Subject: Concrete spraying machine for our drifts

We line drifts in a small metal mine. At present two men hold a spray nozzle under fresh, unsupported rock, and we want them away from it. We need a tracked concrete spraying machine, complete with the pump that feeds it with wet mix. With our sister mines and your dealers we expect 60 a year. It should be a middle-priced machine.

The drifts are up to 5.5 m wide and 5.5 m high. From one standpoint the nozzle must face roof, walls and corners squarely from 1 m away. It carries 60 kg of full hose and recoil, and must make its small circles by itself. The operator stands well back.

We spray 8 m³ an hour. The pump must reach 85 bar for stiff mix and long lines. Accelerator comes in 200 l drums and is dosed at 100 to 600 l/h. Our mixers' chutes end 1.1 m above the floor. Sometimes we need the pump alone, for floors.

At the face there is 380 V three-phase, with 33 kW for the main motors, and a 6 bar air main that spares 12 m³ a minute through a DN 25 hose. On the way there is no mains. Exhaust is allowed on the road, but not while spraying. We need 2.5 km/h, and ramps of 15°.

Everything goes down in a cage 4.5 m long, 1.6 m wide and 2.2 m high, which lifts 2.5 t a trip. Loose hoses may be tied in.

It will be wet, dark and covered in rebound. The pump's worn parts must be changed underground with hand tools. Whoever opens the hopper must find everything in it at rest.

You are a steel fabricator, and 60 a year will not pay for press tools or moulds. Your press brake can't fold deep, narrow channels, so please plan for that.

## Design

**What the drift and the cage ask**

The hardest place is the upper corner. It lies 2.75 m out and 5.5 m up. Less 1 m of air and 0.97 m of nozzle at 45°, the nozzle's swing axis must reach 1.36 m out and 4.1 m up. With the boom's heel at 1.4 m and 55° of slew, that is √(1.66² + 2.7²) = 3.2 m from the heel pin.

| Choice | Alternative at the brief's limits | Decision |
|---|---|---|
| Units | One chassis: 1.8 m of crawler, 2.4 m of pump and 2.2 m of boom overhang make 6.4 m | Crawler and towed pump |
| Boom | One long stage reaches about 3.8 m but fills the 4.5 m cage. A folding boom needs two joints moved together for a straight pass | Two telescopic stages, 950 + 1,100 mm |
| Steadiness | Tracks 1.6 m wide add nothing forwards | Two splayed outriggers |
| Road power | A battery for an hour on ramps needs some 15 kWh and a charger underground | 20.4 kW diesel; mains for spraying |
| Concrete pump | A squeezed-hose pump is unsuited to 85 bar | Two pistons with a swinging S-tube |

**Reaching out without tipping**

Drawn in, the swing axis lies 1.9 m from the heel. Run out, it lies at 3.95 m.

I estimate 210 kg of boom centred at 1.5 m, 110 kg of head at 4.0 m, and 60 kg at the tip, 4.9 m out. Together they give 10.3 kN m. The 80 mm lift cylinder pushes 80 kN at 16 MPa. On its 298 mm lever with the boom level it gives 24 kN m. At 70° the lever is 113 mm and gives 9 kN m, against 3.5 kN m.

The square tubes are 150, 120 and 90 mm. The inner one is stressed most: 3.5 kN m over 49 cm³ is about 70 MPa. With the first stage out, its pads are only 225 mm apart, so the lower mouth pad carries about 32 kN, or some 6 MPa on the face that its grooves and holes leave. A 12 mm saddle stiffens each mouth there.

On tracks alone, with the boom forward, I estimate that the crawler's weight resists tipping only 1.2 times. With the feet down, the worst direction gives about 2.3. One need is missed: nothing stops the boom from running out with the feet up, and the model has no switches for it. Before release, switches on legs and telescope must keep the telescope drawn in until both feet carry, and the legs down and the tracks stopped until it is drawn in again. To be worked out are how a foot shows that it carries, as the pressure in its cylinder also rises at the end of the stroke, and a circuit that always lets the boom be drawn in.

A worm drive slews the boom and holds it. A recoil of 0.6 kN sideways at 4.9 m takes 2.9 of its 4 kN m, which leaves room for about 6° of cross tilt.

**A nozzle that circles by itself**

Roll (360°) and swing (±90°) are bought helical actuators. For the circles, a motor turns a crank of 26 mm throw, 415 mm ahead of a gimbal. This gives a cone of 3.6° half-angle, and circles about 260 mm across on rock 1 m away. The crank pin points at the gimbal's centre, so its bearing only turns. Swinging the nozzle by two timed cylinders would need valves and sensors in the rebound.

The 60 kg at the tip takes 60 × 9.81 × 0.97 = 570 N m of the swing's 700. With the nozzle swung square, it takes 60 × 9.81 × 1.07 = 630 N m of the roll's 900. The head's own weight comes on top of both.

**Pumping at 85 bar**

Pistons of 125 mm and 600 mm stroke move 7.4 l. At 265 mm/s, with 0.3 s for each valve throw, they make 23 strokes a minute: 10 m³/h swept, up to about 57 bar.

- **Thrust:** 8.5 MPa on the piston is 104 kN. The 80 mm drive cylinders need 20.8 MPa; their relief valve opens at 23.5.
- **Barrel:** its thinnest wall is 3.3 mm, under the O-ring groove, 0.25 of it chrome: 8.5 × 62.75 / 3.05 = 175 MPa, against a yield of 355.
- **Water box:** a 10 mm tub between 25 and 40 mm plates takes the thrust. Four M20 rods tie it to the hopper.
- **S-tube:** one 63 mm cylinder at 18 MPa, on a 102 mm lever, gives 5.7 kN m. Breakaway at full pressure is estimated at 5.4.
- **Outlet:** 8.5 MPa over its 150 mm spigot pushes it off with 150 kN, which eight M12 bolts carry into a ribbed pad.

**Getting there**

Each sprocket gives 1,100 N m on a 137.5 mm pitch radius, so the pair pulls 16 kN. Both units, 3.3 t on 15°, need 8.4 kN plus about 1.6 kN of rolling drag. Oil, a full drum and a trailer at the top of its estimate, 1.5 t, add about 2 kN. The 58 l/min from the engine's pump turn two 500 cm³ drives at 58 rev/min: 3 km/h. A spherical bearing in the tow eye lets the trailer tilt at the foot of a ramp.

**Made by cutting, folding and welding**

| Pieces | Material | Process, and what it asks |
|---|---|---|
| Chassis, column, legs, trailer frame, hopper wall | S355; nose plate, leg feet, trailer floor, stands and some fittings S235 | Laser-cut plate and sawn tube, welded; pin holes reamed in line and slew faces machined afterwards |
| Boom tubes | S355 | Sawn and drilled in a jig; pad tracks left unpainted; shims take up the tubes' tolerance |
| Slide pads, bushes | Phosphor bronze | Pads milled from flat bar; bushes turned |
| Pins, lever shaft | 42CrMo4 | Turned, induction hardened, ground |
| Hood roof and doors, canopy, boom covers | DC01, 1.5 and 2 mm | Laser and brake; each boom cover is two halves welded along the ridge |
| Cylinder guards | S235, 3 mm | Flat sides welded to a top, because the brake can't fold so deep a channel |
| S-tube | Cast steel | Sand-cast round a core; both ends faced |
| Spectacle plate, cutting ring | 450 HB wear steel | Laser-cut and milled; turned |
| Barrels | S355 | Honed tube, spigots turned, bore hard chromed |
| Return bend | S355 | Tube bent over a mandrel, butt-welded to turned collars |

Engine, motors, oil pumps, valves, oil cylinders, actuators, slewing drive, tracks, rollers, axle, dosing pump, switchgear and radio are bought.

**Hoses, leads and stopping**

An 11-section valve bank feeds the crawler from either pump. Six oil hoses run to the head in clamps and free loops, which follow roll and swing without a rotary union. The concrete hose slides through chain slings under the boom.

Air enters at a hand valve on the crawler and leaves through six 8 mm jets. Check valves keep grout out of the air and accelerator lines.

One plug carries control and stop circuit to the trailer. A bridging plug and a parking socket let each unit run alone.

**Building and servicing**

The chassis comes first, then track and leg on each side in turn, power pack, hood, cabinet, column, boom and head. The boom stages are nested with their pads before the telescope's cylinders and the covers go on. The trailer is built as a unit and pinned on.

To change a piston, its 110 mm spacer is taken out through the water box's hand hole, and the rod then draws the piston back. Nuts on the lever shaft take up 7 mm of cutting-ring wear.

**Check against the brief**

| Target | Verdict |
|---|---|
| 5.5 × 5.5 m drift | Met: 3.95 m of reach for 3.2 m |
| 60 kg at the nozzle | Lift met; roll and swing have little in hand, to be tested |
| Circles by itself, operator well back | Met: crank drive, radio control |
| 8 m³/h | 10 swept up to 57 bar, 7 at 85; filling to be tested |
| 85 bar | Force met; valve throw, with 5% in hand, to be tested; tie-rod joint needs a stiffer back plate; bought hoses and couplings must be ordered for 85 bar |
| Accelerator | Met: 70 to 700 l/h, 200 l drum |
| Air | DN 25 inlet met; at 6 bar the six jets would pass some 20 m³ a minute, so smaller jets or a throttle must hold them to 12; consumption to be tested |
| Chute at 1.1 m | Met: grate at 0.89 m |
| 33 kW | Met: 11 + 22 kW; small auxiliaries add about 1.5 kW |
| Road travel without mains | Met: diesel |
| 2.5 km/h, 15° | Speed and pull met; needs a grip of about 0.6 on wet rock, to be tested. Missed: the trailer has no brake of its own |
| Cage size | Met with the boom level and hoses tied in: crawler 4.04 × 1.23 × 1.91 m, trailer 3.9 × 1.41 × 1.94 m |
| 2.5 t a trip | Estimated 2.1 t for the crawler, 1.2 to 1.5 t for the trailer; to be weighed |
| Pump alone | Met: own 22 kW motor, oil tank and controls |
| Wet, dark, rebound | Boom covers, wipers and lamps of 48 and 18 W are drawn; sealing, light and cleaning to be tested |
| Worn pump parts by hand tools | To be tried; the pistons' hand hole faces down, 0.39 m above the floor |
| Hopper at rest when opened | Missed. The grate's switch stops the drives and empties the accumulator, but no lock holds it shut until they rest; the clean-out door has no switch. Before release both need a safety switch with a lock that lets go only when agitator, S-tube and pistons stand still and the accumulator is empty. To be worked out are how their rest is sensed, and a lock that bears the grate's shaking and the grout at the door |
| 60 a year, no press tools or moulds | Met but for the S-tube, which needs a foundry pattern and a core box; whether 60 a year pay for them is to be worked out; if not, it must be welded from tube segments |
| No deep, narrow channels to fold | Missed at the idler yokes, and at the head's yoke and rocker until a trial fold shows that the brake manages them |
| Middle price | Not costed; bought parts and shop hours have to be priced |

Other weak spots:

- At 85 bar the motor's power limit slows the pump. Full output holds to about 57 bar: 5.7 MPa × 123 cm² × 0.265 m/s is 18.6 kW, or about 22 kW with losses. At 85 bar that leaves 0.18 m/s, or 7 m³/h swept. Whether the mine needs its 8 m³/h at that pressure has to be asked: it would take a larger motor than the 33 kW allow beside the crawler's 11 kW.
- The tie rods are tightened to only about 38 kN each, because more would bend the back plate. A full-pressure stroke uses that up on the working side, so the joint is about to open. The back plate must be made stiffer, so that the rods can be tightened harder; its thickness has to be worked out, and the joint then needs a fatigue test.
- With the boom drawn in, the concrete hose's loop hangs more than 1 m out to the left. It can snag on the road, so a hook to tie it in must be added.
- A need on the ramps is missed: the trailer has no brake. It relies on the crawler's, and must be chocked when parted. Before release it needs brakes of its own that hold it full on 15°, parked or broken away. Their size, their linkage and what pulls them on when the hitch parts have to be worked out.
- The idler yokes are folded from 10 mm plate, 204 mm deep and only 109 mm wide inside. The press brake can't fold so deep and narrow a channel, so the need to do without such channels is missed. Before release their arms must be cut flat and welded to a cross plate, which the model doesn't have. To be worked out are seams that bear the tensioner's 12 kN and the track's knocks, and still pass the guides, which stand only 0.5 mm beside the arms.
- The head's yoke and rocker are folded, and a little deeper than they are wide inside, 155 to 134 mm and 116 to 108 mm. The need to do without deep, narrow channels is missed there until a trial fold shows that the brake manages them. If it doesn't, their sides must be cut flat and welded on, which the model doesn't have.

design.py (build123d, millimetres) builds the pieces and their assembly, and ends with product, the parts list, where each made piece names the folder of its shop programs. Part 1 of 7:

FILE: design.py
"""HP6 tracked shotcrete robot with its towed concrete pump. x forward, y to the left, z up; origin under the slew axis."""
from collections import namedtuple
from contextlib import contextmanager
from functools import wraps
from math import acos, atan2, cos, degrees, dist, hypot, pi, radians, sin, sqrt, tan

from build123d import *


# ---- Fits and threads
PLAY = 0.07  # off a pin or axle that turns in a bored hole
TIGHT, CLOSE_IN = 0.08, 0.06  # on a bush that is pressed in; by so much its bore then closes
PITCH = {4: 0.7, 5: 0.8, 6: 1, 8: 1.25, 10: 1.5, 12: 1.75, 16: 2, 18: 1, 20: 2.5, 22: 1.5, 24: 3, 27: 2, 30: 3.5, 33: 2}
CLEAR = {4: 4.5, 5: 5.5, 6: 6.6, 8: 9, 10: 11, 12: 13.5, 16: 17.5, 20: 22.5}
NUT_SEAT = 8  # for the collar of a weld nut DIN 929 M6
HEXAGON = {4: (7, 2.8), 6: (10, 4), 8: (13, 5.3), 10: (16, 6.4), 12: (18, 7.5), 16: (24, 10), 20: (30, 12.5), 24: (36, 15)}  # ISO 4017: across flats, height
NUT = {6: (10, 5.2), 10: (16, 8.4), 12: (18, 10.8), 16: (24, 14.8), 20: (30, 18), 30: (46, 25.6)}  # ISO 4032
PORT = 22  # accelerator and tank ports: M22 x 1.5 to ISO 9974
Fitting = namedtuple("Fitting", "thread stub bore hexagon ferrule hose")  # a port to ISO 9974, with the hose that it takes
DOSE_LINE, BRANCH_LINE, AIR_LINE = Fitting(PORT, 12, 13, 27, 32, 22), Fitting(27, 16, 17, 32, 38, 30), Fitting(33, 18, 25, 41, 46, 36)  # DN 16; DN 20 and DN 25 for 10 m3 of air a minute
PIN_HEAD, PIN_FLOAT, PIN_BOLT = 6, 0.5, 12
KEPT_FLOAT, LEVER_FLOAT = 2, 1.5  # room under the washer for the rolling tolerance of a fork's two plates: of a pin with a keeper, of the throw lever's pins
PIN_FLAT, KEEPER_BOLTS = -4, [(19, -20), (19, 20)]  # the flat of a head from its shank; bolts of the keeper from that flat
PIN_LEDGE = 0.2  # from the keeper down to the end of the shank, which it overlaps
BUSH, BUSH_SEAT, BUSH_LONG, BUSH_LIP = 30, 38, 27, 3  # the bush of legs and gimbal
HEEL_PIN, HEEL_SEAT = 50, 60

# ---- Undercarriage: rubber track 230 x 72 x 44
WIDTH, TRACK_W, TRACK_PITCH, TRACK_LINKS, TEETH = 1100, 230, 72, 44, 12
TRACK_Y = (WIDTH - TRACK_W) / 2
AXLE_Z, BELT_IN, BELT_OUT, TOOTH_TIP = 160, 130, 145, 138
SPROCKET_X = -736
WHEELBASE = (TRACK_LINKS - TEETH) * TRACK_PITCH / 2
IDLER_X = SPROCKET_X + WHEELBASE
ROLLER_D, ROLLER_Z = 100, 80
ROLLERS_X = [-503 + 232 * k for k in range(4)]
BEAM_W, BEAM_T, BEAM_TOP, BEAM_X = 170, 8, 240, (-592, 290, 500)  # track frame: tail, end of its top, nose
BEAM_IN = BEAM_W - 2 * BEAM_T
DISC_T, YOKE_IN, YOKE_T, YOKE_H, YOKE_X = 20, 109, 10, 56, 252
IDLER_TRAVEL, GUIDE_LONG, STRIP = 50, 220, 12  # for recoil and to lever the track on; bars that guide the yoke
DRIVE_T = 20
TENSION_Z, BULKHEAD_X = 172, -160
HATCH = (-90, 168)
HATCH_BOLTS = [(-48, 0), (48, 0)]
DRIVE_BOLTS, SPROCKET_BOLTS, DRIVE_PILOT, HUB_D = 90, 83, 150, 140  # radii of the bolt circles, pilots

# ---- Main frame
DECK_Z, DECK_T, DECK_X = 390, 10, (-1030, 400)
RAIL_Y, RAIL_Z, RAIL_X, END_T = 200, 230, (-1000, 388), 12
CROSS_X = (-380, 120)
HITCH_X, EYE_Z, EYE_T, JAW_T, JAW_NOSE, HITCH_SWING = -1150, 265, 30, 15, 45, 30
EYE_HOLE, EYE_RING, EYE_BALL = 55, 20, 60  # outer ring of a GEG 30 ES bearing; over its spacers. The eye may tilt 15 deg on a ramp
EYE_SEAT, EYE_SHOULDER, EYE_GROOVE = EYE_HOLE - 0.02, 50, (58, 2.15)  # N7; the bore of the shoulder that takes the nose weight; for a circlip DIN 472
EYE_FLOAT = 1.8  # over the eye's spacers, for the scatter of the welded jaws
JAWS_Z = (EYE_Z + (EYE_T - EYE_BALL) / 2 - 0.2 - JAW_T, EYE_Z + (EYE_T + EYE_BALL) / 2 + EYE_FLOAT)
TOW_GRIP = JAWS_Z[1] + JAW_T - JAWS_Z[0]
LIGHT_POST, VALVE_POST, POST = (440, -50), (365, 435), 50
NOSE_T, NOSE_FLOOR_T = 8, 10
VALVE_LINES = (650, 715)  # heights of the air and the accelerator line

# ---- Outriggers, in the plane of a leg
LEG_ROOT, LEG_SPLAY, NOSE_AT, LEG_DROOP = 380, 47, 195, 11
LEG_PIVOT, LEG_ANCHOR = (360, 310), (240, 488)
LEG_LONG, LEG_PIN, LEG_BOTTOM, LEG_TOP = 1000, (925, -10), -75, (176, 85)
LEG_W, LEG_T, LEG_TOP_T, DOUBLER_T, BRACKET_W, BRACKET_T = 140, 8, 6, 6, 116, 12
GUARD_W, GUARD_TOP, GUARD_X, GUARD_BOLTS = 162, 115, (140, 490), (190, 240)
LEG_RANGE = (-3, 91)  # raised, the feet lie within the width of the tracks

# ---- Column
SEAT_T, SLEW_TOP, FOOT_T = 18, 510, 20
SEAT_BOLTS, SEAT_PILOT, RING_PILOT, PILOT_H = (125, 12, 15), 200, 210, 5  # radius, count and start of the bolts; pilots of the slewing drive
RING_BOLTS = 148
COLUMN_X, COLUMN_W, COLUMN_TOP, EAR_T = (-90, 50), 180, 1320, 20
HEEL, LIFT_FOOT, LIFT_LUG_W = (-25, 1400), (175, 630), 148
LIFT_BOSS = (100, 6)  # diameter and thickness
SLEW_RANGE = (-55, 55)
STOP_AT, STOP_R, STOP_HALF = -60, 272, 20  # angle, radius and half width of the finger that meets the slew stops

# ---- Boom: x along it from the heel pin, z square to it
ELEVATION = 21
BOOM_Z = 140
Stage = namedtuple("Stage", "side corner wall tail mouth")
OUTER, MIDDLE, INNER = Stage(150, 20, 8, -62, 1195), Stage(120, 16, 8, -60, 1400), Stage(90, 12, 6, -60, 1500)
LIFT_PIN, CHEEK_T = (304, 25), 12
PAD_T, SHIM_T, PAD_LONG, PAD_BACK, PAD_WEAR = 5.8, 1, 80, 40, 2.5  # shims of 0 to 2 suit the pads to their tubes; a pad may wear so far before a screw shows
PAD_BOLTS, PAD_HOLE, PAD_SCREWS, PAD_GROOVE = 24, 8.2, 18, (4, 1.5)  # the last: width and depth of its grease grooves
PAD_HOLES, PAD_SINK = [(k * PAD_BOLTS, 0) for k in (-1, 0, 1)], 11.2 + 2 * PAD_WEAR  # ISO 10642 M5
TAIL_GREASE_X = MIDDLE.tail + PAD_BACK - PAD_BOLTS  # drawn in, one nipple here feeds the upper tail pads of both stages
SADDLE_T, SADDLE_WASHER, WIPER_BOLTS, WIPER_RIM, WIPER_LIP = 12, 1.6, 40, 3, 0.3  # a wiper stands out round its mouth, and is cut smaller than the tube that it wipes
LUG_IN, LUG_T = 42, 10
RAM1_Z, RAM1_X, RAM1_FOOT = 265, (30, 1270), (1020, 42)
RAM2_Z, RAM2_X, RAM2_BOLTS, RAM2_FOOT = 385, (130, 1450), [1160 + 44 * k for k in range(4)], 330
COVER_T, COVER_SLOPE = 1.5, 60
Cover = namedtuple("Cover", "half hem top tail nose")
REAR_COVER, MID_COVER, TIP_COVER = Cover(96.5, 178, 492, -20, 1150), Cover(106, 160, 501, 140, 1328), Cover(115, 178, 510, 190, 1518)
COVER_BOLTS = [(-55, 228), (55, 228)]
SPACER_BOLTS, GLIDE_AT, GLIDE_T = [(-500, 186), (500, 186)], (15, 18), 7  # from a cover's middle; from its tail and ridge
TAIL_SCREWS_Z, NOSE_SCREWS_Z = (335, 405), (205, 245)
LAMP_X, LAMP_Y, LAMP_SIZE, LAMP_Z = 180, -310, (150, 290, 275), 160  # at full lift and slew the box passes over the beacon
LAMP_BOLTS = [(LAMP_Y + 75 * (k - 1.5), LAMP_Z + 18) for k in range(4)]
LAMP_FOOT_T, LAMP_FOOT_BOLTS = 6, [(LAMP_X + 26, 54 + 39 * k) for k in range(3)]
HANGERS_X, CHAIN_LEANS, CLAMP_X = (870, 1285), (ELEVATION, -10), 740
OIL_HOSE, CLAMP_BASE, CLAMP_HALF, CLAMP_BOLTS = 12, 15, 14, [(0, -58), (0, 58)]  # heights of a hose clamp's plate and of its halves
HEAD_HOSES = [-42, -14, 14, 42]

# ---- Head, in the boom's frame
FLANGE_T, ROLL_BOLTS, SHAFT_BOLTS = 15, 55, (38, 8, 22.5)  # the last: radius, count and start of the bolts in an actuator's shaft
WRIST_X, WRIST_T, WRIST_HALF = 1795, 15, 88
WRIST_BOLTS = [(y, z) for y in (-68, 68) for z in (75, 265)]
SWING_X, YOKE_TOP, YOKE_W, YOKE_WALL = 1900, 40, 150, 8
SHIELD_Z, SHIELD_BOLTS = (68, 360), (130, 235)
GIMBAL, GIMBAL_W, GIMBAL_DROP = (1760, -55), 127, 60
MOTOR_X, MOTOR_PILOT, MOTOR_BOLTS, MOTOR_SHAFT, CROSS_HOLE = 2045, 82.55, 53, 25, 42  # SAE A two-bolt flange
CRANK_X, THROW, BEARING_X, BEARING_BOLTS, BALL_AT = (2067, 2137), 26, 2190, 32, 15  # UCF204
CRANK_PIN = 53
CRANK_LEAN = degrees(atan2(THROW, BEARING_X - BALL_AT - GIMBAL[0]))  # the pin points at the gimbal's centre, so its bearing only turns
ROCKER_W, ROCKER_T, ROCKER_Z = 120, 6, -178
NOZZLE_Z, JOINTS_X, HOLDER_LONG, TIP_X = -320, (2010, 2195, 2385), 112, 2870
LINE_D, COLLAR_D, COLLAR = 76, 86, 14  # DN 65 shouldered ends
BIG_LINE_D, BIG_LINE_WALL, BIG_COLLAR_D, NECK = 108, 5, 122, 50  # DN 100 shouldered ends; their butt weld lies outside the coupling
SADDLES_X, RING_AT, RING_D, RING_SEATS, RING_BOLT_R = (2070, 2125), (40, 125), 125, (88, 92), 54  # stepped, so that no seal passes a port
PORT_FACE, PORT_SPOT, JET_D = 60, 38, 8  # spot faces of the air ring: from its axis, across; its six jets
JET_TILT, JET_R, JET_FACE = 30, 38, 3  # the jets lean forward; the cone on which they start, square to them: its middle radius, and its rise to each side
SLEEVE_AT, SLEEVE_TILT, SLEEVE_D, SLEEVE_LONG = (1845, -335), 20, 127, 200
MANIFOLD_AT, MANIFOLD_DROP, MANIFOLD = 95, 210, (70, 110, 80)
MANIFOLD_BOLTS = [(-35, 22), (35, 22)]
CHAIN_WIRE, CHAIN_WIDE, CHAIN_PITCH = 6, 22, 42
CHAIN_LINKS, CHAIN_TWIST = (4, 9, 7), 15  # in the drop, round the concrete hose, round the air and accelerator hoses
CLAMP_HIGH, ROOF_CLAMP, RAIL_CLAMP = 105, (90, -400, 25), (-1220, 595)  # of the concrete hose: x, y and heading on the cabinet; x and z on the trailer

# ---- Cylinders: bore, rod, tube, pin, stroke, closed from pin to pin, width of the base eye, of the rod eye
Ram = namedtuple("Ram", "bore rod tube pin stroke closed base_eye rod_eye")
LEG_RAM = Ram(63, 35, 75, 30, 315, 785, 90, 122)
LIFT_RAM = Ram(80, 45, 92, 35, 430, 641, 106, 148)
RAM1 = Ram(50, 30, 60, 25, 950, RAM1_X[1] - RAM1_X[0], 40, 40)
RAM2 = Ram(50, 30, 60, 25, 1100, RAM2_X[1] - RAM2_X[0], 0, 40)
THROW_RAM = Ram(63, 35, 75, 30, 195, 374, 36, 36)
RAM_BASE, RAM_PISTON, RAM_GLAND = 18, 42, 52
LIFT_ARMS, LIFT_LEVEL = (dist(HEEL, LIFT_FOOT), hypot(*LIFT_PIN)), degrees(atan2(*reversed(LIFT_PIN)) + atan2(HEEL[1] - LIFT_FOOT[1], LIFT_FOOT[0] - HEEL[0]))  # from the heel to the cylinder's pins; between them with the boom level
LIFT_RANGE = [degrees(acos((hypot(*LIFT_ARMS) ** 2 - (LIFT_RAM.closed + out) ** 2) / (2 * LIFT_ARMS[0] * LIFT_ARMS[1]))) - LIFT_LEVEL for out in (0, LIFT_RAM.stroke)]  # -30 to 70 deg: the piston is the stop
OIL_MPA, THROW_MPA, CONCRETE_BAR, HOSE_KG = 16, 18, 85, 60  # the last: full hose and recoil at the nozzle

# ---- Body and power pack
SKIN, WALL = 2, 3
EAVE_Z, SKIRT_Z, ROOF_Z, ROOF_HALF, ROOF_X = 1000, 968, 1270, 300, (-810, -450)
DOOR_X = (-990, -345, -635)  # hinge side; latch side on the right, on the left
HOOD_BOLTS = [(-1008, -410), (-1008, 410)]
REAR_SLOT, REAR_SLOT_PITCH = (110, 8), 14  # in threes; no finger passes to the engine's fan (ISO 13857)
TOWER_X, TOWER_HALF, TOWER_Z, TOWER_SILL = (-570, -250), 190, 1445, 1120
TOWER_FEET = [(-279, y) for y in (-120, -40, 40, 120)]
CABINET_X, CABINET_DEEP, CABINET_Z = (-302, 165), 240, 1100
CABINET_FEET = [(x, -420) for x in (-130, 90)]
PANEL_X, PANEL_Z = (-203, 157), (415, 1075)
PANEL_BOLTS = [(PANEL_X[0] + 12 + 168 * i, PANEL_Z[0] + 12 + 212 * k) for i in range(3) for k in range(4) if i != 1 or k in (0, 3)]
GASKET_T, GASKET_SET = 3, 2.5  # rubber sheet, free and squeezed
CURTAIN_X, CURTAIN_T, CURTAIN_STUDS = (-215, 160), 1.5, [(-27.5 + 155 * k, -520) for k in (-1, 0, 1)]
PANEL_HOLE = 22.3
PANEL_LAMPS = [(x, 995) for x in (-90, -20, 50)]
PANEL_KNOBS = [(-125, 765), (15, 775), (90, 775), (15, 650), (85, 640)]
PANEL_STOP, PANEL_SCREEN, PANEL_METER = (-15, 705), (45, 880), (-105, 915)
Device = namedtuple("Device", "x z wide high deep")  # on the cabinet's back wall
BREAKER, CONTACTOR, SUPPLY = Device(-135, 715, 80, 130, 85), Device(-10, 950, 60, 150, 110), Device(85, 950, 65, 125, 115)
SAFETY, RECEIVER, CONTROLLER, TERMINALS = Device(-120, 950, 45, 100, 115), Device(25, 745, 180, 150, 75), Device(35, 550, 170, 130, 45), Device(-120, 525, 80, 130, 45)
INLET_Y, INLET_BOLTS = -405, [(-508, 415), (-508, 700)]
ENTRY_WAY, ENTRY_BOLTS = 40, (40, 62)  # cut-out and bolts of a mains terminal box
ANTENNA, ANTENNA_D = (-410, 1005), 28  # y and z in the cabinet's front
ANTENNA_H, ANTENNA_STEM = 20, 20  # its dome, and its neck inside the cabinet
ENGINE_X, ENGINE_Z, ENGINE_Y = -820, 620, (-370, 170)
ENGINE_FEET = [(x, y) for x in (-135, 135) for y in (-300, 60)]
EXHAUST, EXHAUST_D, FUEL_FILLER, FUEL_NECK = (-675, 1325), 44, (300, 150), (215, -50, 156)  # x and z; y and the way down the rear slope; on the tank
MOUNT_H, PAD_H = 30, 20
RADIATOR_Y, BATTERY, STRAP_Z, FUEL_TANK = -450, (-815, 435), 174, (385, 820)
Motor = namedtuple("Motor", "height body long shaft feet_across feet_along first_foot")  # IEC 60072, form B35
M160, M180 = Motor(160, 280, 500, 42, 254, 210, 108), Motor(180, 320, 590, 48, 279, 279, 121)
MOTOR_AT, BELL_LONG, BELL_BOLTS, PUMP_BOLTS = (-460, -5), 160, 150, 73
PUMP_SHAFT, KEYS = 22, {22: (6, 2.5), 42: (12, 3), 48: (14, 3.5)}  # DIN 6885: width, and height over the shaft
Tank = namedtuple("Tank", "x y long wide high port way")  # port: the suction cock; the drain lies opposite
OIL_TANK, PUMP_TANK = Tank(-390, 420, 400, 260, 690, (-200, -92, 45), (-1, 0, 0)), Tank(-1950, 285, 700, 430, 440, (-140, -215, 60), (0, -1, 0))
TANK_PLATE, TANK_LID, TANK_LIP, TANK_PORT, COCK_LONG = 6, 12, 30, 38, 70
DOOR_STOP, FLAP_STOP, KNUCKLE, LEAF = 110, 205, 7, 18  # deg at which the hinges stop; height of their pin, width of a leaf
SECTIONS, SECTION_PITCH = 11, 38
VALVES_Z, VALVE_BOLTS, COOLER_Z, COOLER_BOLTS = 960, (150, 45), 1255, (130, 90)
COOLER_SIDE, COOLER_WIDE, COOLER_CORE, COOLER_FAN = 240, 320, 80, (210, 128)  # the last: diameter, and its axis from the tower's front
BEACON, BEACON_H, EXTINGUISHER, HOOD_STOP = (-474, 0), 70, (-70, 385), (-610, -272)
LEAD_SOCKET, PARKING_SOCKET = (230, 450), (310, 450)  # y and z in the rear panel

# ---- Trailer: origin on the floor under the tow pin
TOW_ANGLE = 5
FLOOR_Z, FLOOR_T, CHASSIS, CHASSIS_Y, TONGUE_Y = 636, 6, (60, 120, 6), 460, 290
CHASSIS_Z = FLOOR_Z - FLOOR_T - CHASSIS[1] / 2
WALL_X, WALL_T, PLATE_T, BOW_X, BOW_T, TONGUE_X, STRUTS_X = -2560, 25, 20, -1150, 12, -400, (-725, -430)
FLOOR_BOLTS = [(x, s * y) for x, y in ((-2480, CHASSIS_Y), (-1340, CHASSIS_Y), (-1050, TONGUE_Y), (-470, TONGUE_Y)) for s in (-1, 1)]
WHEEL_X, WHEEL_Y, WHEEL_D, AXLE_D = -2280, 585, 530, 50
PROP_X, PROP_PIN_Z, JOCKEY = -1290, 350, (-520, -420)
REAR_PROP_X, REAR_PROP_LIFT = -3020, 150
FLOOR_BEAMS_X, BOW_BOX = (-2045, -1930, -1530), 180
SHAFT_WAY, GRILLE = (-2080, 55), (8, 16, 14)  # end and half width of the floor's slot, along which the lever shaft is drawn; width, pitch and count of the slots over the water box
JOCKEY_BOLTS = [(x, CHASSIS_Z) for x in (-570, -470)]
PUMP_Z, PUMP_Y, SWING_R, PUMP_BORE, PUMP_STROKE, BARREL_D, BARREL_SPIGOT, BARREL_LONG = 480, 100, 170, 125, 600, 145, 138, 670
BARREL_NOSE, PLATE_RECESS, BARREL_GROOVE = 10, 12, (131.6, 4.8)  # of a barrel in the spectacle plate; diameter and width for its O-rings
WALL_WAY = BARREL_SPIGOT + 0.3  # the barrels pass the hopper's wall
SEAL_LEAD, PLATE_LEAD, LEAD_ANGLE = 3, 2.2, 20  # lead-ins for those rings: their length in the hopper's wall and the water box, in the spectacle plate; their angle
SHAFT_Z = PUMP_Z + sqrt(SWING_R ** 2 - PUMP_Y ** 2)
HALF_THROW = degrees(atan2(PUMP_Y, SHAFT_Z - PUMP_Z))
BOX_X, BOX_LONG, BOX_T = WALL_X + BARREL_LONG, 230, 25
TUB_T, FRONT_T = 10, 40  # the water box's tub and its front plate take the thrust of every stroke
SPACER_LONG, SPACER_FLANGE, ROD_FLANGE_T, PISTON_BOLTS = 110, 15, 25, (39, 4, 45)
TIE_Y = 205  # leaves a spanner room beside the tub
TIE_RODS, TIE_LONG = [(s * TIE_Y, PUMP_Z + h) for s in (-1, 1) for h in (-55, 55)], BARREL_LONG + 75
RAM_FLANGE_BOLTS = 46
SPECTACLE_BOLTS = [(s * 240, PUMP_Z + h) for s in (-1, 1) for h in (-60, 60)]
HOPPER_HALF, HOPPER_Z, HOPPER_BACK, HOPPER_LIP, HOPPER_T, RIM_Z = 380, 330, -3060, -3290, 8, 850
GRATE_BOLTS = [(x, s * 405) for x in (-3230, -2700) for s in (-1, 1)]
RIM_T, GRATE_MOUNT, GRATE_FRAME_T, GRATE_T = 6, (30, 20), 8, 6  # the frame floats on four rubber mounts
GRATE_Z = RIM_Z + RIM_T + GRATE_MOUNT[1]
GRATE_X, GRATE_HALF, GRATE_PAD, GRATE_SLOT, GRATE_ROWS = (-3275, -2752), 355, (28, 560), 40, [s * (50 + 54 * k) for s in (-1, 1) for k in range(6)]
GRATE_HOLES = [(sum(GRATE_X) / 2, s * 270) for s in (-1, 1)]  # it is held by these while its edges are broken, and hung for coating
GRATE_SWITCH, VIBRATOR = (-2900, 405), (-2900, -397)
VIBRATOR_BOLTS = [(VIBRATOR[0] + s * 50, VIBRATOR[1]) for s in (-1, 1)]
DUMP_X, DUMP_WAY, DUMP_DOOR, DUMP_PAD = -2730, (190, 210), (240, 260), (28, 10)  # clean-out door under the hopper
ARM_X, S_LONG, CAST_D, SPIGOT_D = -2675, 285, 146, 150
ARM_T, ARM_HUB, RING_SEAT, RING_POCKET = 60, 140, 176, 40  # of the swing arm: the diameter round its square; diameter and depth of the cutting ring's pocket
SOCKET_LONG, SOCKET_FLOOR, SOCKET_SEAL, SOCKET_SEAT, SOCKET_BUSH, SEAL_W, SOCKET_D = 90, 10, (22, 166), (40, 170), 40, 10, 190  # depths from the tube, with their diameters
OUTLET_X, OUTLET_BOLTS, OUTLET_PAD_Z, OUTLET_FLOAT, GREASE_R = HOPPER_BACK - WALL_T, (95, 8, 22.5), (480, 742), 3, 66
OUTLET_SPOT = (224, 2)  # diameter and depth of the flange's seat, which is faced and bored in line with the shaft after welding
OUTLET_SEAT = OUTLET_X + OUTLET_SPOT[1]
RING_LONG, SPRING_FREE, SPRING_FITTED = 35, 18, 14.95
SHAFT_D, SHAFT_SEAT, SHAFT_SQUARE, HOUSING_D, SHAFT_SEAL = 90, 100, 64, 135, (115, 14)  # the last: diameter and depth of the seal's seat
SQUARE_PLAY = 0.1  # off the shaft's milled squares, in the broached ones of arm and lever
TAKE_UP, SHAFT_THREAD, SHAFT_BOLT, SHAFT_WASHER_T = 7, 30, 24, 12  # the nuts on the shaft draw the cutting ring onto its plate
HOUSING_X, LEVER_PINS, LEVER_HUB = (WALL_X - WALL_T - PLATE_T + 1, -2470), (35, 160), 128
LEVER_X, LEVER_GAP = HOUSING_X[1] + BUSH_LIP + 0.05, THROW_RAM.rod_eye + 1
LUG_SPREAD = (LEVER_FLOAT - PIN_FLOAT) / 2  # the anchor lugs are set in a jig by their outer faces, wider than the lever, and take the same pin
THROW_Z, THROW_RIBS_Z, RIB_T, RIB_DEEP, EYE_WALL = 747, (688, 801), 15, 75, 32  # two ribs across the hopper's wall hold both anchors; from a throw pin to the edge of its plate
AGITATOR, PADDLES_Y, AGITATOR_D = (-2910, 475), (-310, -215, 215, 310), 45  # under the swing tube, level with the suction ports
BOSS_D, BOSS_LONG, GROUT_SEAL, BOSS_GREASE = 70, 55, (45, 8), 22  # from the inside of the hopper: two seals, the grease chamber, the bush
BELL_D, BELL_FROM, BELL_TO, BELL_WINDOW = 130, 45, 130, 30  # the left boss carries the motor, clear of what weeps out
STUB_DEEP, STUB_BOLT = 36, 19  # of the bores in the agitator's ends and its driving stub; their cross bolts from the mouth
AGITATOR_FLOAT = 4  # at both ends of each boss, for the scatter of the welded hopper; the motor's shaft alone locates the agitator
PADDLE_R, PADDLE_WIDE, PADDLE_PITCH, ARM_D, ARM_R = (45, 115), 120, 45, 25, 95
OUTLET_END, RETURN_R, PIPE_X = -3160, 310, (-2780, -1990)
PIPE_HANGER_X, PIPE_BED, STRAP_BOLTS, STAY_BOLT = -2480, 97, (58, -20), (-350, 715)
CANOPY_HALF, CANOPY_Z, CANOPY_BROW, CANOPY_EAVE, CANOPY_SPLIT, SILL_Z = 540, 1270, 135, 20, -2250, 677
TRAILER_INLET, TRAILER_STOP, ROOF_STOP = (-2340, 1130), (-2480, 1180), (-2515, -495)  # the first two on the left side
TRAILER_SWITCHES, TRAILER_KNOBS = ([(x, z) for x in (-2510, -2450)] for z in (1090, 1020))  # run and reverse; output and dose
CANOPY_GLANDS, REAR_GLANDS = [(0, 790), (0, 860)], [(s * 480, 900) for s in (-1, 1)]  # y and z in the front and the rear wall
FLOOR_WAY, FLOOR_WAY_D, CANOPY_SOCKET = (-2365, 330), 60, (0, 1060)
CANOPY_BOLTS = [(BOW_X + 22, y) for y in (-220, 100, 440)]
CANOPY_REAR_BOLTS = [(WALL_X - 28, s * 505) for s in (-1, 1)]
PUMP_MOTOR_AT, PUMP_VALVES, PUMP_COOLER, STARTER = (-1810, -250), (-2305, -250), (-1205, 270), (-1480, 270)  # 100 free before the cooler's fan
DRUM, DRUM_D, DRUM_H, DOSER = (-690, 70), 580, 850, (-640, -370)
DRUM_POST_AT, DRUM_CHAINS, DRUM_LINKS = 222, (130, 515), 46  # angle round the drum; heights
DOSER_FEET = [(x, y) for x in (-330, -110) for y in (-85, 85)]
REMOTE = (2100, 1130)

# ---- Materials and finishes
S355, S235, DC01, C45 = "structural steel S355", "mild steel S235", "steel DC01", "steel C45"
CRMO, WEAR, BRONZE, EPDM, NBR = "alloy steel 42CrMo4", "wear steel 450 HB", "phosphor bronze", "rubber EPDM", "rubber NBR"
ORANGE, GREY, BLACK, RED = "#f4581e paint", "#44484e paint", "#1d1f22 paint", "#b8222c paint"
SILVER, BLUE, ZINC, BARE, RUBBER = "#c4c6c9 paint", "#8b9cc8 paint", "zinc steel", "bright steel", "black rubber"

X, Y, Z = Vector(1, 0, 0), Vector(0, 1, 0), Vector(0, 0, 1)
CUT, KEEP, BOTH = Mode.SUBTRACT, Mode.INTERSECT, (-1, 1)


# ======== Features that the pieces share
pieces, tapped = {}, []


def entry(name, facts):
    """Enters a piece in the parts list; a bought one with the threads that its function cuts."""
    def enter(make):
        pieces[name] = facts

        @wraps(make)
        def build():
            tapped.clear()
            part = make()
            if tapped and "bought" in facts:
                facts["threads"] = list(tapped)
            return part
        return build
    return enter


def made(name, material, finish):
    return entry(name, {"folder": name.lower().replace(" ", "_").replace("-", "_"), "material": material, "finish": finish})


def bought(name, sold_as, finish, kg, material="steel", **words):
    return entry(name, {"bought": sold_as, "material": material, "finish": finish, "grams": round(kg * 1000), **words})


def circle_of(radius, count, start=0.0, centre=(0, 0)):
    return [(centre[0] + radius * cos(radians(start + 360 * k / count)), centre[1] + radius * sin(radians(start + 360 * k / count))) for k in range(count)]


def corners_of(a, b, centre=(0, 0)):
    return [(centre[0] + i * a, centre[1] + j * b) for i in BOTH for j in BOTH]


def turned_by(point, angle, centre=(0, 0)):
    c, s = cos(radians(angle)), sin(radians(angle))
    return (centre[0] + point[0] * c - point[1] * s, centre[1] + point[0] * s + point[1] * c)


def mirrored(half):
    """A whole outline from its half at positive x."""
    return [*half, *((-x, *rest) for x, *rest in reversed(half))]


def face_through(corners):
    """A face through corners (x, y), or (x, y, radius) where they are rounded."""
    points, stops = [Vector(c[0], c[1]) for c in corners], []
    for k, (p, corner) in enumerate(zip(points, corners)):
        a, b = (points[k - 1] - p).normalized(), (points[(k + 1) % len(points)] - p).normalized()
        radius, half = corner[2] if len(corner) > 2 else 0, acos(max(-1, min(1, a.dot(b)))) / 2
        back = radius / tan(half)
        stops.append((p + a * back, p + (a + b).normalized() * (radius / sin(half) - radius) if radius else None, p + b * back))
    edges = []
    for (start, middle, end), following in zip(stops, stops[1:] + stops[:1]):
        if middle is not None:
            edges.append(Edge.make_three_point_arc(start, middle, end))
        if (following[0] - end).length > 1e-6:
            edges.append(Edge.make_line(end, following[0]))
    face = Face(Wire(edges))
    return face if face.normal_at().Z > 0 else -face


def outline(*corners, mode=Mode.ADD):
    add(face_through(corners), mode=mode)


def oblong(x0, x1, y0, y1, radius=0, mode=Mode.ADD):
    outline((x0, y0, radius), (x1, y0, radius), (x1, y1, radius), (x0, y1, radius), mode=mode)


def discs(d, spots, mode=Mode.ADD):
    with Locations(*spots):
        Circle(d / 2, mode=mode)


def holes(d, spots):
    discs(d, spots, CUT)


def slots(long, wide, spots, mode=CUT):
    with Locations(*spots):
        SlotOverall(long, wide, mode=mode)


def bend_radius(t):
    return t if t < 6 else 1.25 * t


def folded(t, *line):
    """The section of a sheet with one face along the line and its thickness to the left of it."""
    points = [Vector(*p) for p in line]
    ways = [(b - a).normalized() for a, b in zip(points, points[1:])]
    near, far = [], []
    for p, a, b in zip(points, [ways[0], *ways], [*ways, ways[-1]]):
        turn, q = a.cross(b).Z, p + Z.cross(a + b) * (t / (1 + a.dot(b)))
        bent = abs(turn) > 1e-6
        near.append((p.X, p.Y, bent * (bend_radius(t) + t * (turn > 0))))
        far.append((q.X, q.Y, bent * (bend_radius(t) + t * (turn < 0))))
    outline(*near, *reversed(far))


def flange(sheet, a, b, angle, t):
    """Bends the edge a-b of a sheet (which lies to its left) toward its normal. Gives the new wall's plane: x along the edge from its middle, y outward."""
    a, b = sheet.from_local_coords(a), sheet.from_local_coords(b)
    hinge = Axis((a + b) / 2 + sheet.z_dir * (t + bend_radius(t)), a - b)
    revolve(Face(Wire.make_polygon([a, b, b + sheet.z_dir * t, a + sheet.z_dir * t])), hinge, angle)
    return Plane((a + b) / 2 + sheet.z_dir * (t + bend_radius(t)) - sheet.z_dir.rotate(Axis((0, 0, 0), a - b), angle) * (t + bend_radius(t)), a - b, sheet.z_dir.rotate(Axis((0, 0, 0), a - b), angle))


def setback(t, angle=90):
    """From the outer corner of a bend to where the flat begins."""
    return (t + bend_radius(t)) * tan(radians(angle / 2))


def block(x0, x1, y0, y1, z0, z1, radius=0, mode=Mode.ADD):
    corners = [(x0, y0, radius), (x1, y0, radius), (x1, y1, radius), (x0, y1, radius)]
    extrude(Plane.XY.offset(z0) * face_through(corners), z1 - z0, dir=Z, mode=mode)


def rod(d, start, way, long, mode=Mode.ADD):
    add(Solid.make_cylinder(d / 2, long, Plane(Vector(start), z_dir=way)), mode=mode)


def bore(d, start, way, long):
    rod(d, start, way, long, CUT)


def hexagon(across, start, way, long, mode=Mode.ADD):
    extrude(Plane(Vector(start), z_dir=way) * face_through(circle_of(across / sqrt(3), 6)), long, dir=way, mode=mode)


def spun(*profile, start=(0, 0, 0), way=Z, mode=Mode.ADD):
    """Revolves a profile of (radius, height) about an axis."""
    add(Plane(Vector(start), z_dir=way) * Solid.revolve(Plane.XZ * face_through(profile), 360, Axis.Z), mode=mode)


def thread(d, start, way, long, male=False):
    tapped.append({"male": male, "d": d, "pitch": PITCH[d], "from": Vector(start), "to": Vector(start) + way * long})


def tap(d, spots, way, deep):
    """Tapped holes of a bought unit."""
    for spot in spots:
        bore(d, spot, way, deep)
        thread(d, spot, way, deep)


def blind_tap(d, spots, way, deep):
    """Tapped holes with the tap drill three pitches deeper, and its point."""
    core, floor = round(d - PITCH[d], 1) / 2, deep + 3 * PITCH[d]
    for spot in spots:
        spun((0, 0), (d / 2, 0), (d / 2, deep), (core, deep), (core, floor), (0, floor + 0.6 * core), start=spot, way=way, mode=CUT)


def seal_lead_in(d, spots, way, long):
    """The cone at the mouth of a bore that eases an O-ring in."""
    for spot in spots:
        spun((0, 0), (d / 2 + long * tan(radians(LEAD_ANGLE)), 0), (d / 2, long), (0, long), start=spot, way=way, mode=CUT)


def box_tube(wide, high, wall, corner):
    RectangleRounded(wide, high, corner)
    RectangleRounded(wide - 2 * wall, high - 2 * wall, corner - wall, mode=CUT)


def sleeve(outside, inside, long, edge=1):
    """A turned ring from z = 0 with its edges broken."""
    a, b = inside / 2, outside / 2
    spun((a + edge, 0), (b - edge, 0), (b, edge), (b, long - edge), (b - edge, long), (a + edge, long), (a, long - edge), (a, edge))


def greased_sleeve(outside, inside, long):
    """With the tapped hole of a grease nipple toward +x, between its two bushes."""
    sleeve(outside, inside, long)
    bore(6, (0, 0, long / 2), X, outside)


def in_x(x, spots):
    return [(x, a, b) for a, b in spots]


def in_y(y, spots):
    return [(a, y, b) for a, b in spots]


def in_z(z, spots):
    return [(a, b, z) for a, b in spots]


def at_x(x):
    """A plane across x, sketched in (y, z); it extrudes toward +x."""
    return Plane.YZ.offset(x)


def at_y(y):
    """A plane across y, sketched in (x, z); it extrudes toward -y."""
    return Plane.XZ.offset(-y)


def at_z(z):
    return Plane.XY.offset(z)


# ======== Fasteners, pins and bushes
def make_bolt(d, long):
    with BuildPart() as p:
        hexagon(HEXAGON[d][0], (0, 0, 0), Z, HEXAGON[d][1])
        rod(d, (0, 0, 0), -Z, long)
    return p.part


def make_nut(d):
    with BuildPart() as p:
        hexagon(NUT[d][0], (0, 0, 0), Z, NUT[d][1])
        bore(d, (0, 0, 0), Z, NUT[d][1])
    return p.part


@bought("Weld nut", "weld nut DIN 929 M6", BARE, 0.003)
def make_weld_nut():
    with BuildPart() as p:
        hexagon(11, (0, 0, 0), Z, 5)
        rod(NUT_SEAT - 0.04, (0, 0, 0), -Z, 0.75)
        tap(6, [(0, 0, -0.75)], Z, 5.75)
    return p.part


@bought("Earth stud", "weld stud M6 x 12 with ring terminal", "copper", 0.004)
def make_earth_stud():
    with BuildPart() as p:
        rod(12, (0, 0, 0), Z, 2)
        rod(6, (0, 0, 2), Z, 10)
        thread(6, (0, 0, 2), Z, 10, male=True)
    return p.part


@bought("Weld stud", "weld stud M6 x 12", BARE, 0.003)
def make_weld_stud():
    with BuildPart() as p:
        rod(6, (0, 0, 0), Z, 12)
        thread(6, (0, 0, 0), Z, 12, male=True)
    return p.part


@bought("Grease nipple", "grease nipple DIN 71412 A M6", ZINC, 0.003)
def make_grease_nipple():
    with BuildPart() as p:
        hexagon(7, (0, 0, 0), Z, 3)
        spun((0, -5.5), (3, -5.5), (3, 3), (2.2, 5.5), (3.25, 8), (2, 10.5), (0, 10.5))
        thread(6, (0, 0, 0), -Z, 5.5, male=True)
    return p.part


def make_pad_screw():
    with BuildPart() as p:  # ISO 10642 M5 x 10
        spun((0, -10), (2.5, -10), (2.5, -3.1), (5.6, 0), (0, 0))
        hexagon(3, (0, 0, 0), -Z, 1.9, CUT)
    return p.part


def make_saddle_washer():
    return end_washer(16, 8.4, SADDLE_WASHER)  # ISO 7089 M8


def o_ring(inside, cord):
    with BuildPart() as p:
        Torus((inside + cord) / 2, cord / 2)
    return p.part


def lip_seal(shaft, seat, wide):
    """Its lip and its outside are drawn as moulded, into shaft and seat."""
    a, b = shaft / 2 - 0.2, seat / 2 + 0.1
    with BuildPart() as p:
        spun((a, 0), (a + 1.7, 0), (a + 1.7, wide - 2), (b - 2, wide - 2), (b - 2, 0), (b, 0), (b, wide), (a, wide))
    return p.part


def lead_spot(slot):
    """One of the nine places in a cable entry."""
    return (18 * (slot % 3 - 1), 18 * (slot // 3 - 1))


def grommet(hole, t, leads=None):
    """Open, or a sealing entry with a tight hole for each of the leads."""
    r, way = hole / 2, 0 if leads else hole / 2 - 4
    with BuildPart() as p:
        spun((way, -2), (r + 1.5, -2), (r + 1.5, 0), (r, 0), (r, t), (r + 1.5, t), (r + 1.5, t + 2), (way, t + 2))
        for slot, d in (leads or {}).items():
            bore(d, (*lead_spot(slot), -2), Z, t + 4)
    return p.part


def gasket(outside, inside, bolts=(), t=GASKET_T):
    with BuildPart() as p:
        with BuildSketch():
            RectangleRounded(*outside, 6)
            RectangleRounded(*inside, 10, mode=CUT)
            if bolts:
                holes(CLEAR[6], bolts)
        extrude(amount=t)
    return p.part


def keeper_bolts(d, angle, centre=(0, 0)):
    return [turned_by((d / 2 + PIN_FLAT + x, y), angle, centre) for x, y in KEEPER_BOLTS]


@made("Pin keeper", S235, ZINC)
def make_pin_keeper():
    with BuildPart() as p:  # lies against the flat of a pin's head and over the end of its shank: the pin turns in its bushes, and stays in
        with BuildSketch():
            oblong(0.4, 32, -33, 33, 4)
            holes(CLEAR[8], KEEPER_BOLTS)
        extrude(amount=PIN_HEAD)
    return p.part


def headed_pin(d, grip, flat=False, end_play=PIN_FLOAT):
    r, head, end = (d - PLAY) / 2, d / 2 + 7, -grip - end_play
    with BuildPart() as p:
        spun((0, end), (r - 1, end), (r, end + 2), (r, 0), (head, 0), (head, PIN_HEAD - 1), (head - 1, PIN_HEAD), (0, PIN_HEAD))
        blind_tap(PIN_BOLT, [(0, 0, end)], Z, 22)
        if flat:
            block(d / 2 + PIN_FLAT, d, -d, d, -PIN_LEDGE, PIN_HEAD, mode=CUT)
    return p.part


@made("Leg pin", CRMO, ZINC)
def make_leg_pin():
    return headed_pin(BUSH, LEG_W + 2 * DOUBLER_T)


@made("Anchor pin", CRMO, ZINC)
def make_anchor_pin():
    return headed_pin(LEG_RAM.pin, GUARD_W)


@made("Heel pin", CRMO, ZINC)
def make_heel_pin():
    return headed_pin(HEEL_PIN, COLUMN_W + 2 * EAR_T, flat=True, end_play=KEPT_FLOAT)


@made("Lift foot pin", CRMO, ZINC)
def make_lift_foot_pin():
    return headed_pin(LIFT_RAM.pin, LIFT_LUG_W + 2 * LIFT_BOSS[1])


@made("Lift rod pin", CRMO, ZINC)
def make_lift_rod_pin():
    return headed_pin(LIFT_RAM.pin, OUTER.side + 2 * CHEEK_T, flat=True, end_play=KEPT_FLOAT)


@made("Telescope pin", CRMO, ZINC)
def make_telescope_pin():
    return headed_pin(RAM1.pin, LUG_IN + 2 * LUG_T)


@made("Gimbal pin", CRMO, ZINC)
def make_gimbal_pin():
    return headed_pin(BUSH, YOKE_W)


@made("Tow pin", CRMO, ZINC)
def make_tow_pin():
    return headed_pin(BUSH, TOW_GRIP)


@made("Lever pin", CRMO, ZINC)
def make_lever_pin():
    return headed_pin(THROW_RAM.pin, LEVER_GAP + 2 * PLATE_T, end_play=LEVER_FLOAT)


def end_washer(d, hole=CLEAR[PIN_BOLT], t=PIN_HEAD):
    with BuildPart() as p:
        with BuildSketch():
            Circle(d / 2)
            holes(hole, [(0, 0)])
        extrude(amount=t)
    return p.part


@made("Arm washer", S355, ZINC)
def make_arm_washer():
    return end_washer(106, SHAFT_BOLT + 0.5, SHAFT_WASHER_T)


@made("Lever washer", S355, ZINC)
def make_lever_washer():
    return end_washer(106, SHAFT_THREAD + 1, SHAFT_WASHER_T)


@made("Pin washer", S235, ZINC)
def make_pin_washer():
    return end_washer(46)


@made("Heel washer", S235, ZINC)
def make_heel_washer():
    return end_washer(64)


def flanged_bush(inside, seat, long, lip):
    a, b = (inside + CLOSE_IN) / 2, (seat + TIGHT) / 2
    with BuildPart() as p:
        spun((a + 0.5, -long), (b - 0.5, -long), (b, 1.5 - long), (b, 0), (seat / 2 + 5, 0), (seat / 2 + 5, lip), (a + 0.5, lip), (a, lip - 0.5), (a, 0.5 - long))
    return p.part


@made("Bush", BRONZE, "bronze")
def make_bush():
    return flanged_bush(BUSH, BUSH_SEAT, BUSH_LONG, BUSH_LIP)


@made("Heel bush", BRONZE, "bronze")
def make_heel_bush():
    return flanged_bush(HEEL_PIN, HEEL_SEAT, 45, BUSH_LIP)


@made("Swing bush", BRONZE, "bronze")
def make_swing_bush():
    return flanged_bush(SHAFT_D, SHAFT_SEAT, 55, BUSH_LIP)


# ======== Oil cylinders: along x from the base pin; the rod from its own pin
def ram_front(ram):
    return ram.pin + 3 + RAM_BASE + RAM_PISTON + ram.stroke + RAM_GLAND


def ram_ports(ram):
    return (ram.pin + RAM_BASE + 15, ram_front(ram) - RAM_GLAND - 8)


def ram_eye(ram, wide, way):
    rod(2 * ram.pin, (0, -wide / 2, 0), Y, wide)
    block(*sorted((0, way * (ram.pin + 4))), -min(wide, ram.rod) / 2, min(wide, ram.rod) / 2, -0.6 * ram.pin, 0.6 * ram.pin)
    bore(ram.pin, (0, -wide / 2, 0), Y, wide)


def ram_barrel(ram, ports=Z):
    back, front, r, guide = ram.pin + 3, ram_front(ram), ram.tube / 2, ram.rod / 2 + 0.05
    for x in ram_ports(ram):
        rod(26, (x, 0, 0), ports, r + 10)
    spun((0, back), (r - 3, back), (r, back + 3), (r, front - 14), (r - 1, front - 13), (r, front - 12), (r, front - 2), (r - 2, front), (0, front), way=X)
    bore(ram.bore, (back + RAM_BASE, 0, 0), X, RAM_PISTON + ram.stroke)
    bore(2 * guide, (front - RAM_GLAND, 0, 0), X, RAM_GLAND)
    for x in (front - 9, front - 25):  # grooves of wiper and rod seal
        bore(ram.rod + 8, (x, 0, 0), X, 6)
    for x in ram_ports(ram):
        bore(14, X * x + ports * (r + 10), -ports, 24)
    if ram.base_eye:
        ram_eye(ram, ram.base_eye, 1)


def ram_rod(ram):
    tail, r = ram.pin + 3 + RAM_BASE - ram.closed, ram.bore / 2 - 0.05
    with BuildPart() as p:
        spun((0, tail), (r, tail), (r, tail + 16), (r - 4, tail + 16), (r - 4, tail + 26), (r, tail + 26), (r, tail + RAM_PISTON), (ram.rod / 2, tail + RAM_PISTON), (ram.rod / 2, -ram.pin - 2), (0, -ram.pin - 2), way=X)
        ram_eye(ram, ram.rod_eye, -1)
    return p.part


def ram_name(ram, extra=""):
    return f"hydraulic cylinder {ram.bore}/{ram.rod} x {ram.stroke}, {ram.pin} mm pins, 210 bar{extra}"


LEG_RAM_NAME, LIFT_RAM_NAME = ram_name(LEG_RAM, ", with pilot check valves"), ram_name(LIFT_RAM, ", cushioned, with counterbalance valve")


@bought("Leg cylinder", LEG_RAM_NAME, BLACK, 8.5)
def make_leg_cylinder():
    with BuildPart() as p:
        block(GUARD_BOLTS[0] - 15, GUARD_BOLTS[1] + 15, -22, 22, 0, GUARD_TOP - WALL)  # valve block
        ram_barrel(LEG_RAM, -Z)
        tap(8, [(x, 0, GUARD_TOP - WALL) for x in GUARD_BOLTS], -Z, 18)
    return p.part


@bought("Leg piston rod", LEG_RAM_NAME, "chrome", 7.5)
def make_leg_piston_rod():
    return ram_rod(LEG_RAM)


@bought("Lift cylinder", LIFT_RAM_NAME, BLACK, 14)
def make_lift_cylinder():
    with BuildPart() as p:
        block(250, 390, -88, 0, -25, 25)  # counterbalance valve
        ram_barrel(LIFT_RAM)
    return p.part


@bought("Lift piston rod", LIFT_RAM_NAME, "chrome", 11)
def make_lift_piston_rod():
    return ram_rod(LIFT_RAM)


FIRST_RAM_NAME = ram_name(RAM1, ", with front foot and double counterbalance valve")
SECOND_RAM_NAME = ram_name(RAM2, ", foot and double counterbalance valve at the gland")
RAM_VALVE_X, RAM_VALVE_Z = ((40, 120), (1110, 1192)), 52  # along the first and the second cylinder; height of their ports

def holding_valve(ram, x0, x1):
    """A valve block on one port of the barrel, which takes both hoses, and its steel pipe to the other port."""
    far = max(ram_ports(ram), key=lambda x: abs(x - x0))
    block(x0, x1, -25, 25, ram.tube / 2 - 4, RAM_VALVE_Z + 18)
    rod(22, (far, 0, ram.tube / 2 + 5), Z, RAM_VALVE_Z - ram.tube / 2 + 5)
    rod(12, (min(far, x1), 0, RAM_VALVE_Z), X, abs(far - (x1 if far > x1 else x0)))


@bought("First cylinder", FIRST_RAM_NAME, BLACK, 10.5)
def make_first_cylinder():
    with BuildPart() as p:
        x, base = RAM1_FOOT[0] - RAM1_X[0], BOOM_Z + OUTER.side / 2 - RAM1_Z
        block(x - 20, x + 20, -54, 54, base, base + 9, 4)
        block(x - 20, x + 20, -18, 18, base, 0)
        for s in BOTH:
            bore(CLEAR[6], (x, s * RAM1_FOOT[1], base), Z, 9)
        ram_barrel(RAM1)
        holding_valve(RAM1, *RAM_VALVE_X[0])
    return p.part


@bought("First piston rod", FIRST_RAM_NAME, "chrome", 7.5)
def make_first_piston_rod():
    return ram_rod(RAM1)


@bought("Second cylinder", SECOND_RAM_NAME, BLACK, 12)
def make_second_cylinder():
    with BuildPart() as p:
        bolts = [(x - RAM2_X[0], RAM2_FOOT - RAM2_Z) for x in RAM2_BOLTS]
        block(bolts[0][0] - 18, bolts[-1][0] + 18, -LUG_IN / 2, LUG_IN / 2, bolts[0][1] - 20, 0)
        ram_barrel(RAM2)
        holding_valve(RAM2, *RAM_VALVE_X[1])
        for s in BOTH:
            tap(12, in_y(s * LUG_IN / 2, bolts), Y * -s, 19)
    return p.part


@bought("Second piston rod", SECOND_RAM_NAME, "chrome", 8)
def make_second_piston_rod():
    return ram_rod(RAM2)


# ======== Chassis
def nose_line():
    """Outer face of the nose, from the right to the left; its slanted faces stand square to the legs."""
    front, back = (turned_by((NOSE_AT, side), LEG_SPLAY, (LEG_ROOT, 0)) for side in (-85, 85))
    left = [front, back, (DECK_X[1], back[1])]
    return [*((x, -y) for x, y in reversed(left)), *left]


def tank_feet(tank):
    return corners_of((tank.long + TANK_LIP) / 2, tank.wide / 2 - 85, (tank.x, tank.y))


def motor_feet(motor):
    """Foot holes, across the shaft and along it from the flange."""
    return [(s * motor.feet_across / 2, -motor.first_foot - k * motor.feet_along) for s in BOTH for k in (0, 1)]


DOOR_POSTS = [(DOOR_X[1] + 20, 22 - WIDTH / 2), (DOOR_X[2] + 20, WIDTH / 2 - 22)]
RADIATOR_FEET = [(ENGINE_X + s * 140, RADIATOR_Y - 55) for s in BOTH]
STRAP_FEET = [(BATTERY[0] + s * 142, BATTERY[1]) for s in BOTH]
BOTTLE_FEET = [(EXTINGUISHER[0], EXTINGUISHER[1] + s * 85) for s in BOTH]


@made("Deck", S355, GREY)
def make_deck():
    nose, side = nose_line(), WIDTH / 2
    with BuildPart() as p:
        with BuildSketch(at_z(DECK_Z - DECK_T)):
            outline((DECK_X[0], -side, 6), (DECK_X[1], -side, 15), nose[0], *((x, y, 18) for x, y in nose[1:-1]), nose[-1], (DECK_X[1], side, 15), (DECK_X[0], side, 6))
            holes(110, [(0, 0)])
            holes(CLEAR[16], circle_of(*SEAT_BOLTS))
            oblong(-920, -720, -110, 110, 30, CUT)  # under the sump
            oblong(-660, -600, -125, 125, 25, CUT)  # hoses to the travel drives
            holes(10, [(ENGINE_X + x, y) for x, y in ENGINE_FEET] + tank_feet(OIL_TANK))
            holes(CLEAR[10], TOWER_FEET)
            holes(8, CABINET_FEET + RADIATOR_FEET + STRAP_FEET + BOTTLE_FEET)
            holes(CLEAR[6], HOOD_BOLTS + DOOR_POSTS)
        extrude(amount=DECK_T)
    return p.part


@made("Frame rail", S355, GREY)
def make_frame_rail():
    with BuildPart() as p:
        with BuildSketch(at_x(RAIL_X[0])):
            box_tube(100, DECK_Z - DECK_T - RAIL_Z, 5, 10)
        extrude(amount=RAIL_X[1] - RAIL_X[0])
    return p.part


@made("Cross beam", S355, GREY)
def make_cross_beam():
    with BuildPart() as p:
        with BuildSketch(Plane.XZ):
            box_tube(150, 50, 6, 12)
        extrude(amount=TRACK_Y - BEAM_W / 2, both=True)
    return p.part


@made("End plate", S355, GREY)
def make_end_plate():
    with BuildPart() as p:
        with BuildSketch(at_x(0)):
            outline(*mirrored([(265, RAIL_Z, 10), (280, DECK_Z - DECK_T)]))
            holes(60, [(s * 115, 320) for s in BOTH])
        extrude(amount=END_T)
    return p.part


@made("Nose plate", S235, GREY)
def make_nose_plate():
    with BuildPart() as p:
        with BuildSketch(at_z(RAIL_Z)):
            folded(NOSE_T, *nose_line())
        extrude(amount=DECK_Z - DECK_T - RAIL_Z)
    return p.part


@made("Nose floor", S355, GREY)
def make_nose_floor():
    nose, back = nose_line(), DECK_X[1] - NOSE_T
    with BuildPart() as p:  # closes the nose into a box behind the lower ends of the leg brackets, and takes their thrust to the rails
        with BuildSketch(at_z(RAIL_Z + 5)):
            outline((back, nose[0][1]), *((x, y, NOSE_T + bend_radius(NOSE_T)) for x, y in nose[1:-1]), (back, nose[-1][1]))
            offset(amount=-NOSE_T)
            holes(20, [(DECK_X[1] + 45, 0)])  # drain
        extrude(amount=NOSE_FLOOR_T)
    return p.part


@made("Slew seat", S355, GREY)
def make_slew_seat():
    with BuildPart() as p:
        with BuildSketch():
            Circle(226)
            holes(SEAT_PILOT, [(0, 0)])
            holes(CLEAR[16], circle_of(*SEAT_BOLTS))
        extrude(amount=SEAT_T)
    return p.part


@made("Slew stop", S355, GREY)
def make_slew_stop():
    high = SLEW_TOP + FOOT_T - DECK_Z
    with BuildPart() as p:
        with BuildSketch(Plane.XZ):
            outline((0, 0), (90, 0), (30, high, 8), (0, high))
        extrude(amount=PLATE_T / 2, both=True)
    return p.part


@made("Motor pad", S355, GREY)
def make_motor_pad():
    with BuildPart() as p:
        with BuildSketch():
            RectangleRounded(50, 60, 5)
            holes(12, [(0, 0)])
        extrude(amount=PAD_H)
    return p.part


@made("Hitch jaw", S355, GREY)
def make_hitch_jaw():
    root = RAIL_X[0] - END_T - HITCH_X
    with BuildPart() as p:
        with BuildSketch():
            outline((root, -88), (root, 88), (-JAW_NOSE, 88, 8), (-JAW_NOSE, -88, 8))
            holes(BUSH, [(0, 0)])
        extrude(amount=JAW_T)
    return p.part


@made("Leg bracket", S355, GREY)
def make_leg_bracket():
    with BuildPart() as p:
        with BuildSketch(Plane.XZ):
            outline((NOSE_AT, RAIL_Z + 5), (425, 255, 55), (415, 365, 45), (262, 540, 35), (212, 525, 30), (135, DECK_Z), (NOSE_AT, DECK_Z))
            holes(60.2, [LEG_PIVOT])
            holes(LEG_RAM.pin, [LEG_ANCHOR])
        extrude(amount=BRACKET_T / 2, both=True)
    return p.part


@made("Leg sleeve", S355, GREY)
def make_leg_sleeve():
    with BuildPart() as p:
        greased_sleeve(60, BUSH_SEAT, BRACKET_W)
    return p.part


def post(high):
    with BuildSketch() as s:
        box_tube(POST, POST, 3, 6)
    extrude(s.sketch, high)


@made("Light post", S235, GREY)
def make_light_post():
    with BuildPart() as p:
        post(380)
    return p.part


@made("Light shelf", S235, GREY)
def make_light_shelf():
    with BuildPart() as p:
        with BuildSketch():
            oblong(-32, 32, -32, 95, 6)
            holes(CLEAR[8], [(0, 65)])
        extrude(amount=6)
    return p.part


@made("Valve post", S235, GREY)
def make_valve_post():
    with BuildPart() as p:
        post(VALVE_LINES[1] + 30 - DECK_Z)
        for z, line in zip(VALVE_LINES, (AIR_LINE, DOSE_LINE)):
            bore(line.thread + 0.1, (-POST, 0, z - DECK_Z), X, 2 * POST)
    return p.part


# ======== Running gear, about the middle plane of a track
@made("Track side", S355, GREY)
def make_track_side():
    low, nose = ROLLER_Z - 2, BEAM_TOP - 20
    lobes = [corner for x in ROLLERS_X for corner in ((x - 62, low + 14, 12), (x - 28, 46, 28), (x + 28, 46, 28), (x + 62, low + 14, 12))]
    with BuildPart() as p:
        with BuildSketch(Plane.XZ):
            outline((BEAM_X[0], low + 14, 5), *lobes[:-1], (ROLLERS_X[-1] + 55, low, 12), (BEAM_X[2], low, 8), (BEAM_X[2], nose, 8), (BEAM_X[1], nose, 5), (BEAM_X[1], BEAM_TOP), (BEAM_X[0], BEAM_TOP))
            holes(CLEAR[12], [(x, ROLLER_Z) for x in ROLLERS_X])
            holes(8.5, [(x, 95) for x in (310, 365, 420)])  # mud drains
            slots(66, 36, [HATCH])
            holes(8, [(HATCH[0] + x, HATCH[1]) for x, _ in HATCH_BOLTS])
        extrude(amount=BEAM_T / 2, both=True)
    return p.part


@made("Track top", S355, GREY)
def make_track_top():
    with BuildPart() as p:
        with BuildSketch(at_z(BEAM_TOP - BEAM_T)):
            oblong(*BEAM_X[:2], -BEAM_IN / 2, BEAM_IN / 2)
            oblong(BEAM_X[1] - IDLER_TRAVEL, BEAM_X[2], -DISC_T / 2 - 5, DISC_T / 2 + 5, 4, CUT)  # the idler slides back into this
        extrude(amount=BEAM_T)
    return p.part


@made("Grease hatch", S235, GREY)
def make_grease_hatch():
    with BuildPart() as p:
        with BuildSketch():
            SlotOverall(135, 62)
            holes(CLEAR[8], HATCH_BOLTS)
        extrude(amount=WALL)
    return p.part


@made("Drive plate", S355, GREY)
def make_drive_plate():
    with BuildPart() as p:
        with BuildSketch(Plane.XZ):
            Circle(110)
            outline((0, -110), (150, -60), (270, -60, 8), (270, 74, 8), (150, 74), (0, 110))
            holes(DRIVE_PILOT + 0.3, [(0, 0)])
            holes(CLEAR[10], circle_of(DRIVE_BOLTS, 6, 30))
        extrude(amount=DRIVE_T / 2, both=True)
    return p.part


@made("Drive rib", S355, GREY)
def make_drive_rib():
    with BuildPart() as p:  # takes the track's pull, which runs 95 beside the drive plate
        with BuildSketch():
            outline((84, 0), (262, 0), (262, 15), (180, 70, 12), (115, 70, 12), (84, 25))
        extrude(amount=END_T / 2, both=True)
    return p.part


@made("Track bulkhead", S355, GREY)
def make_track_bulkhead():
    with BuildPart() as p:
        with BuildSketch(at_x(0)):
            outline(*mirrored([(BEAM_IN / 2, 120), (BEAM_IN / 2, BEAM_TOP - BEAM_T - 10), (BEAM_IN / 2 - 10, BEAM_TOP - BEAM_T)]))
            holes(CLEAR[12], [(0, TENSION_Z)])
        extrude(amount=END_T)
    return p.part


@made("Idler guide", S235, GREY)
def make_idler_guide():
    with BuildPart() as p:
        with BuildSketch(at_x(0)):
            Rectangle(25, 10)
        extrude(amount=GUIDE_LONG)
    return p.part


@made("Idler strip", S235, GREY)
def make_idler_strip():
    with BuildPart() as p:  # guides the yoke sideways, above and below the axle's bolt
        with BuildSketch(at_x(0)):
            Rectangle(STRIP, STRIP)
        extrude(amount=GUIDE_LONG)
    return p.part


@made("Idler yoke", S235, GREY)
def make_idler_yoke():
    half, nose = YOKE_IN / 2 + YOKE_T, IDLER_X + 40
    with BuildPart() as p:
        with BuildSketch(at_z(AXLE_Z - YOKE_H / 2)):
            folded(YOKE_T, (nose, half), (YOKE_X, half), (YOKE_X, -half), (nose, -half))
        extrude(amount=YOKE_H)
        bore(CLEAR[12], (IDLER_X, -half, AXLE_Z), Y, 2 * half)
        bore(CLEAR[12], (YOKE_X, 0, TENSION_Z), X, YOKE_T)
    return p.part


IDLER = "front idler 276 for a 230 x 72 rubber track, oil-filled, with floating face seals and its axle"
ROLLER = "bottom roller 100 for a 230 x 72 rubber track, hardened, oil-filled, with floating face seals and its axle"
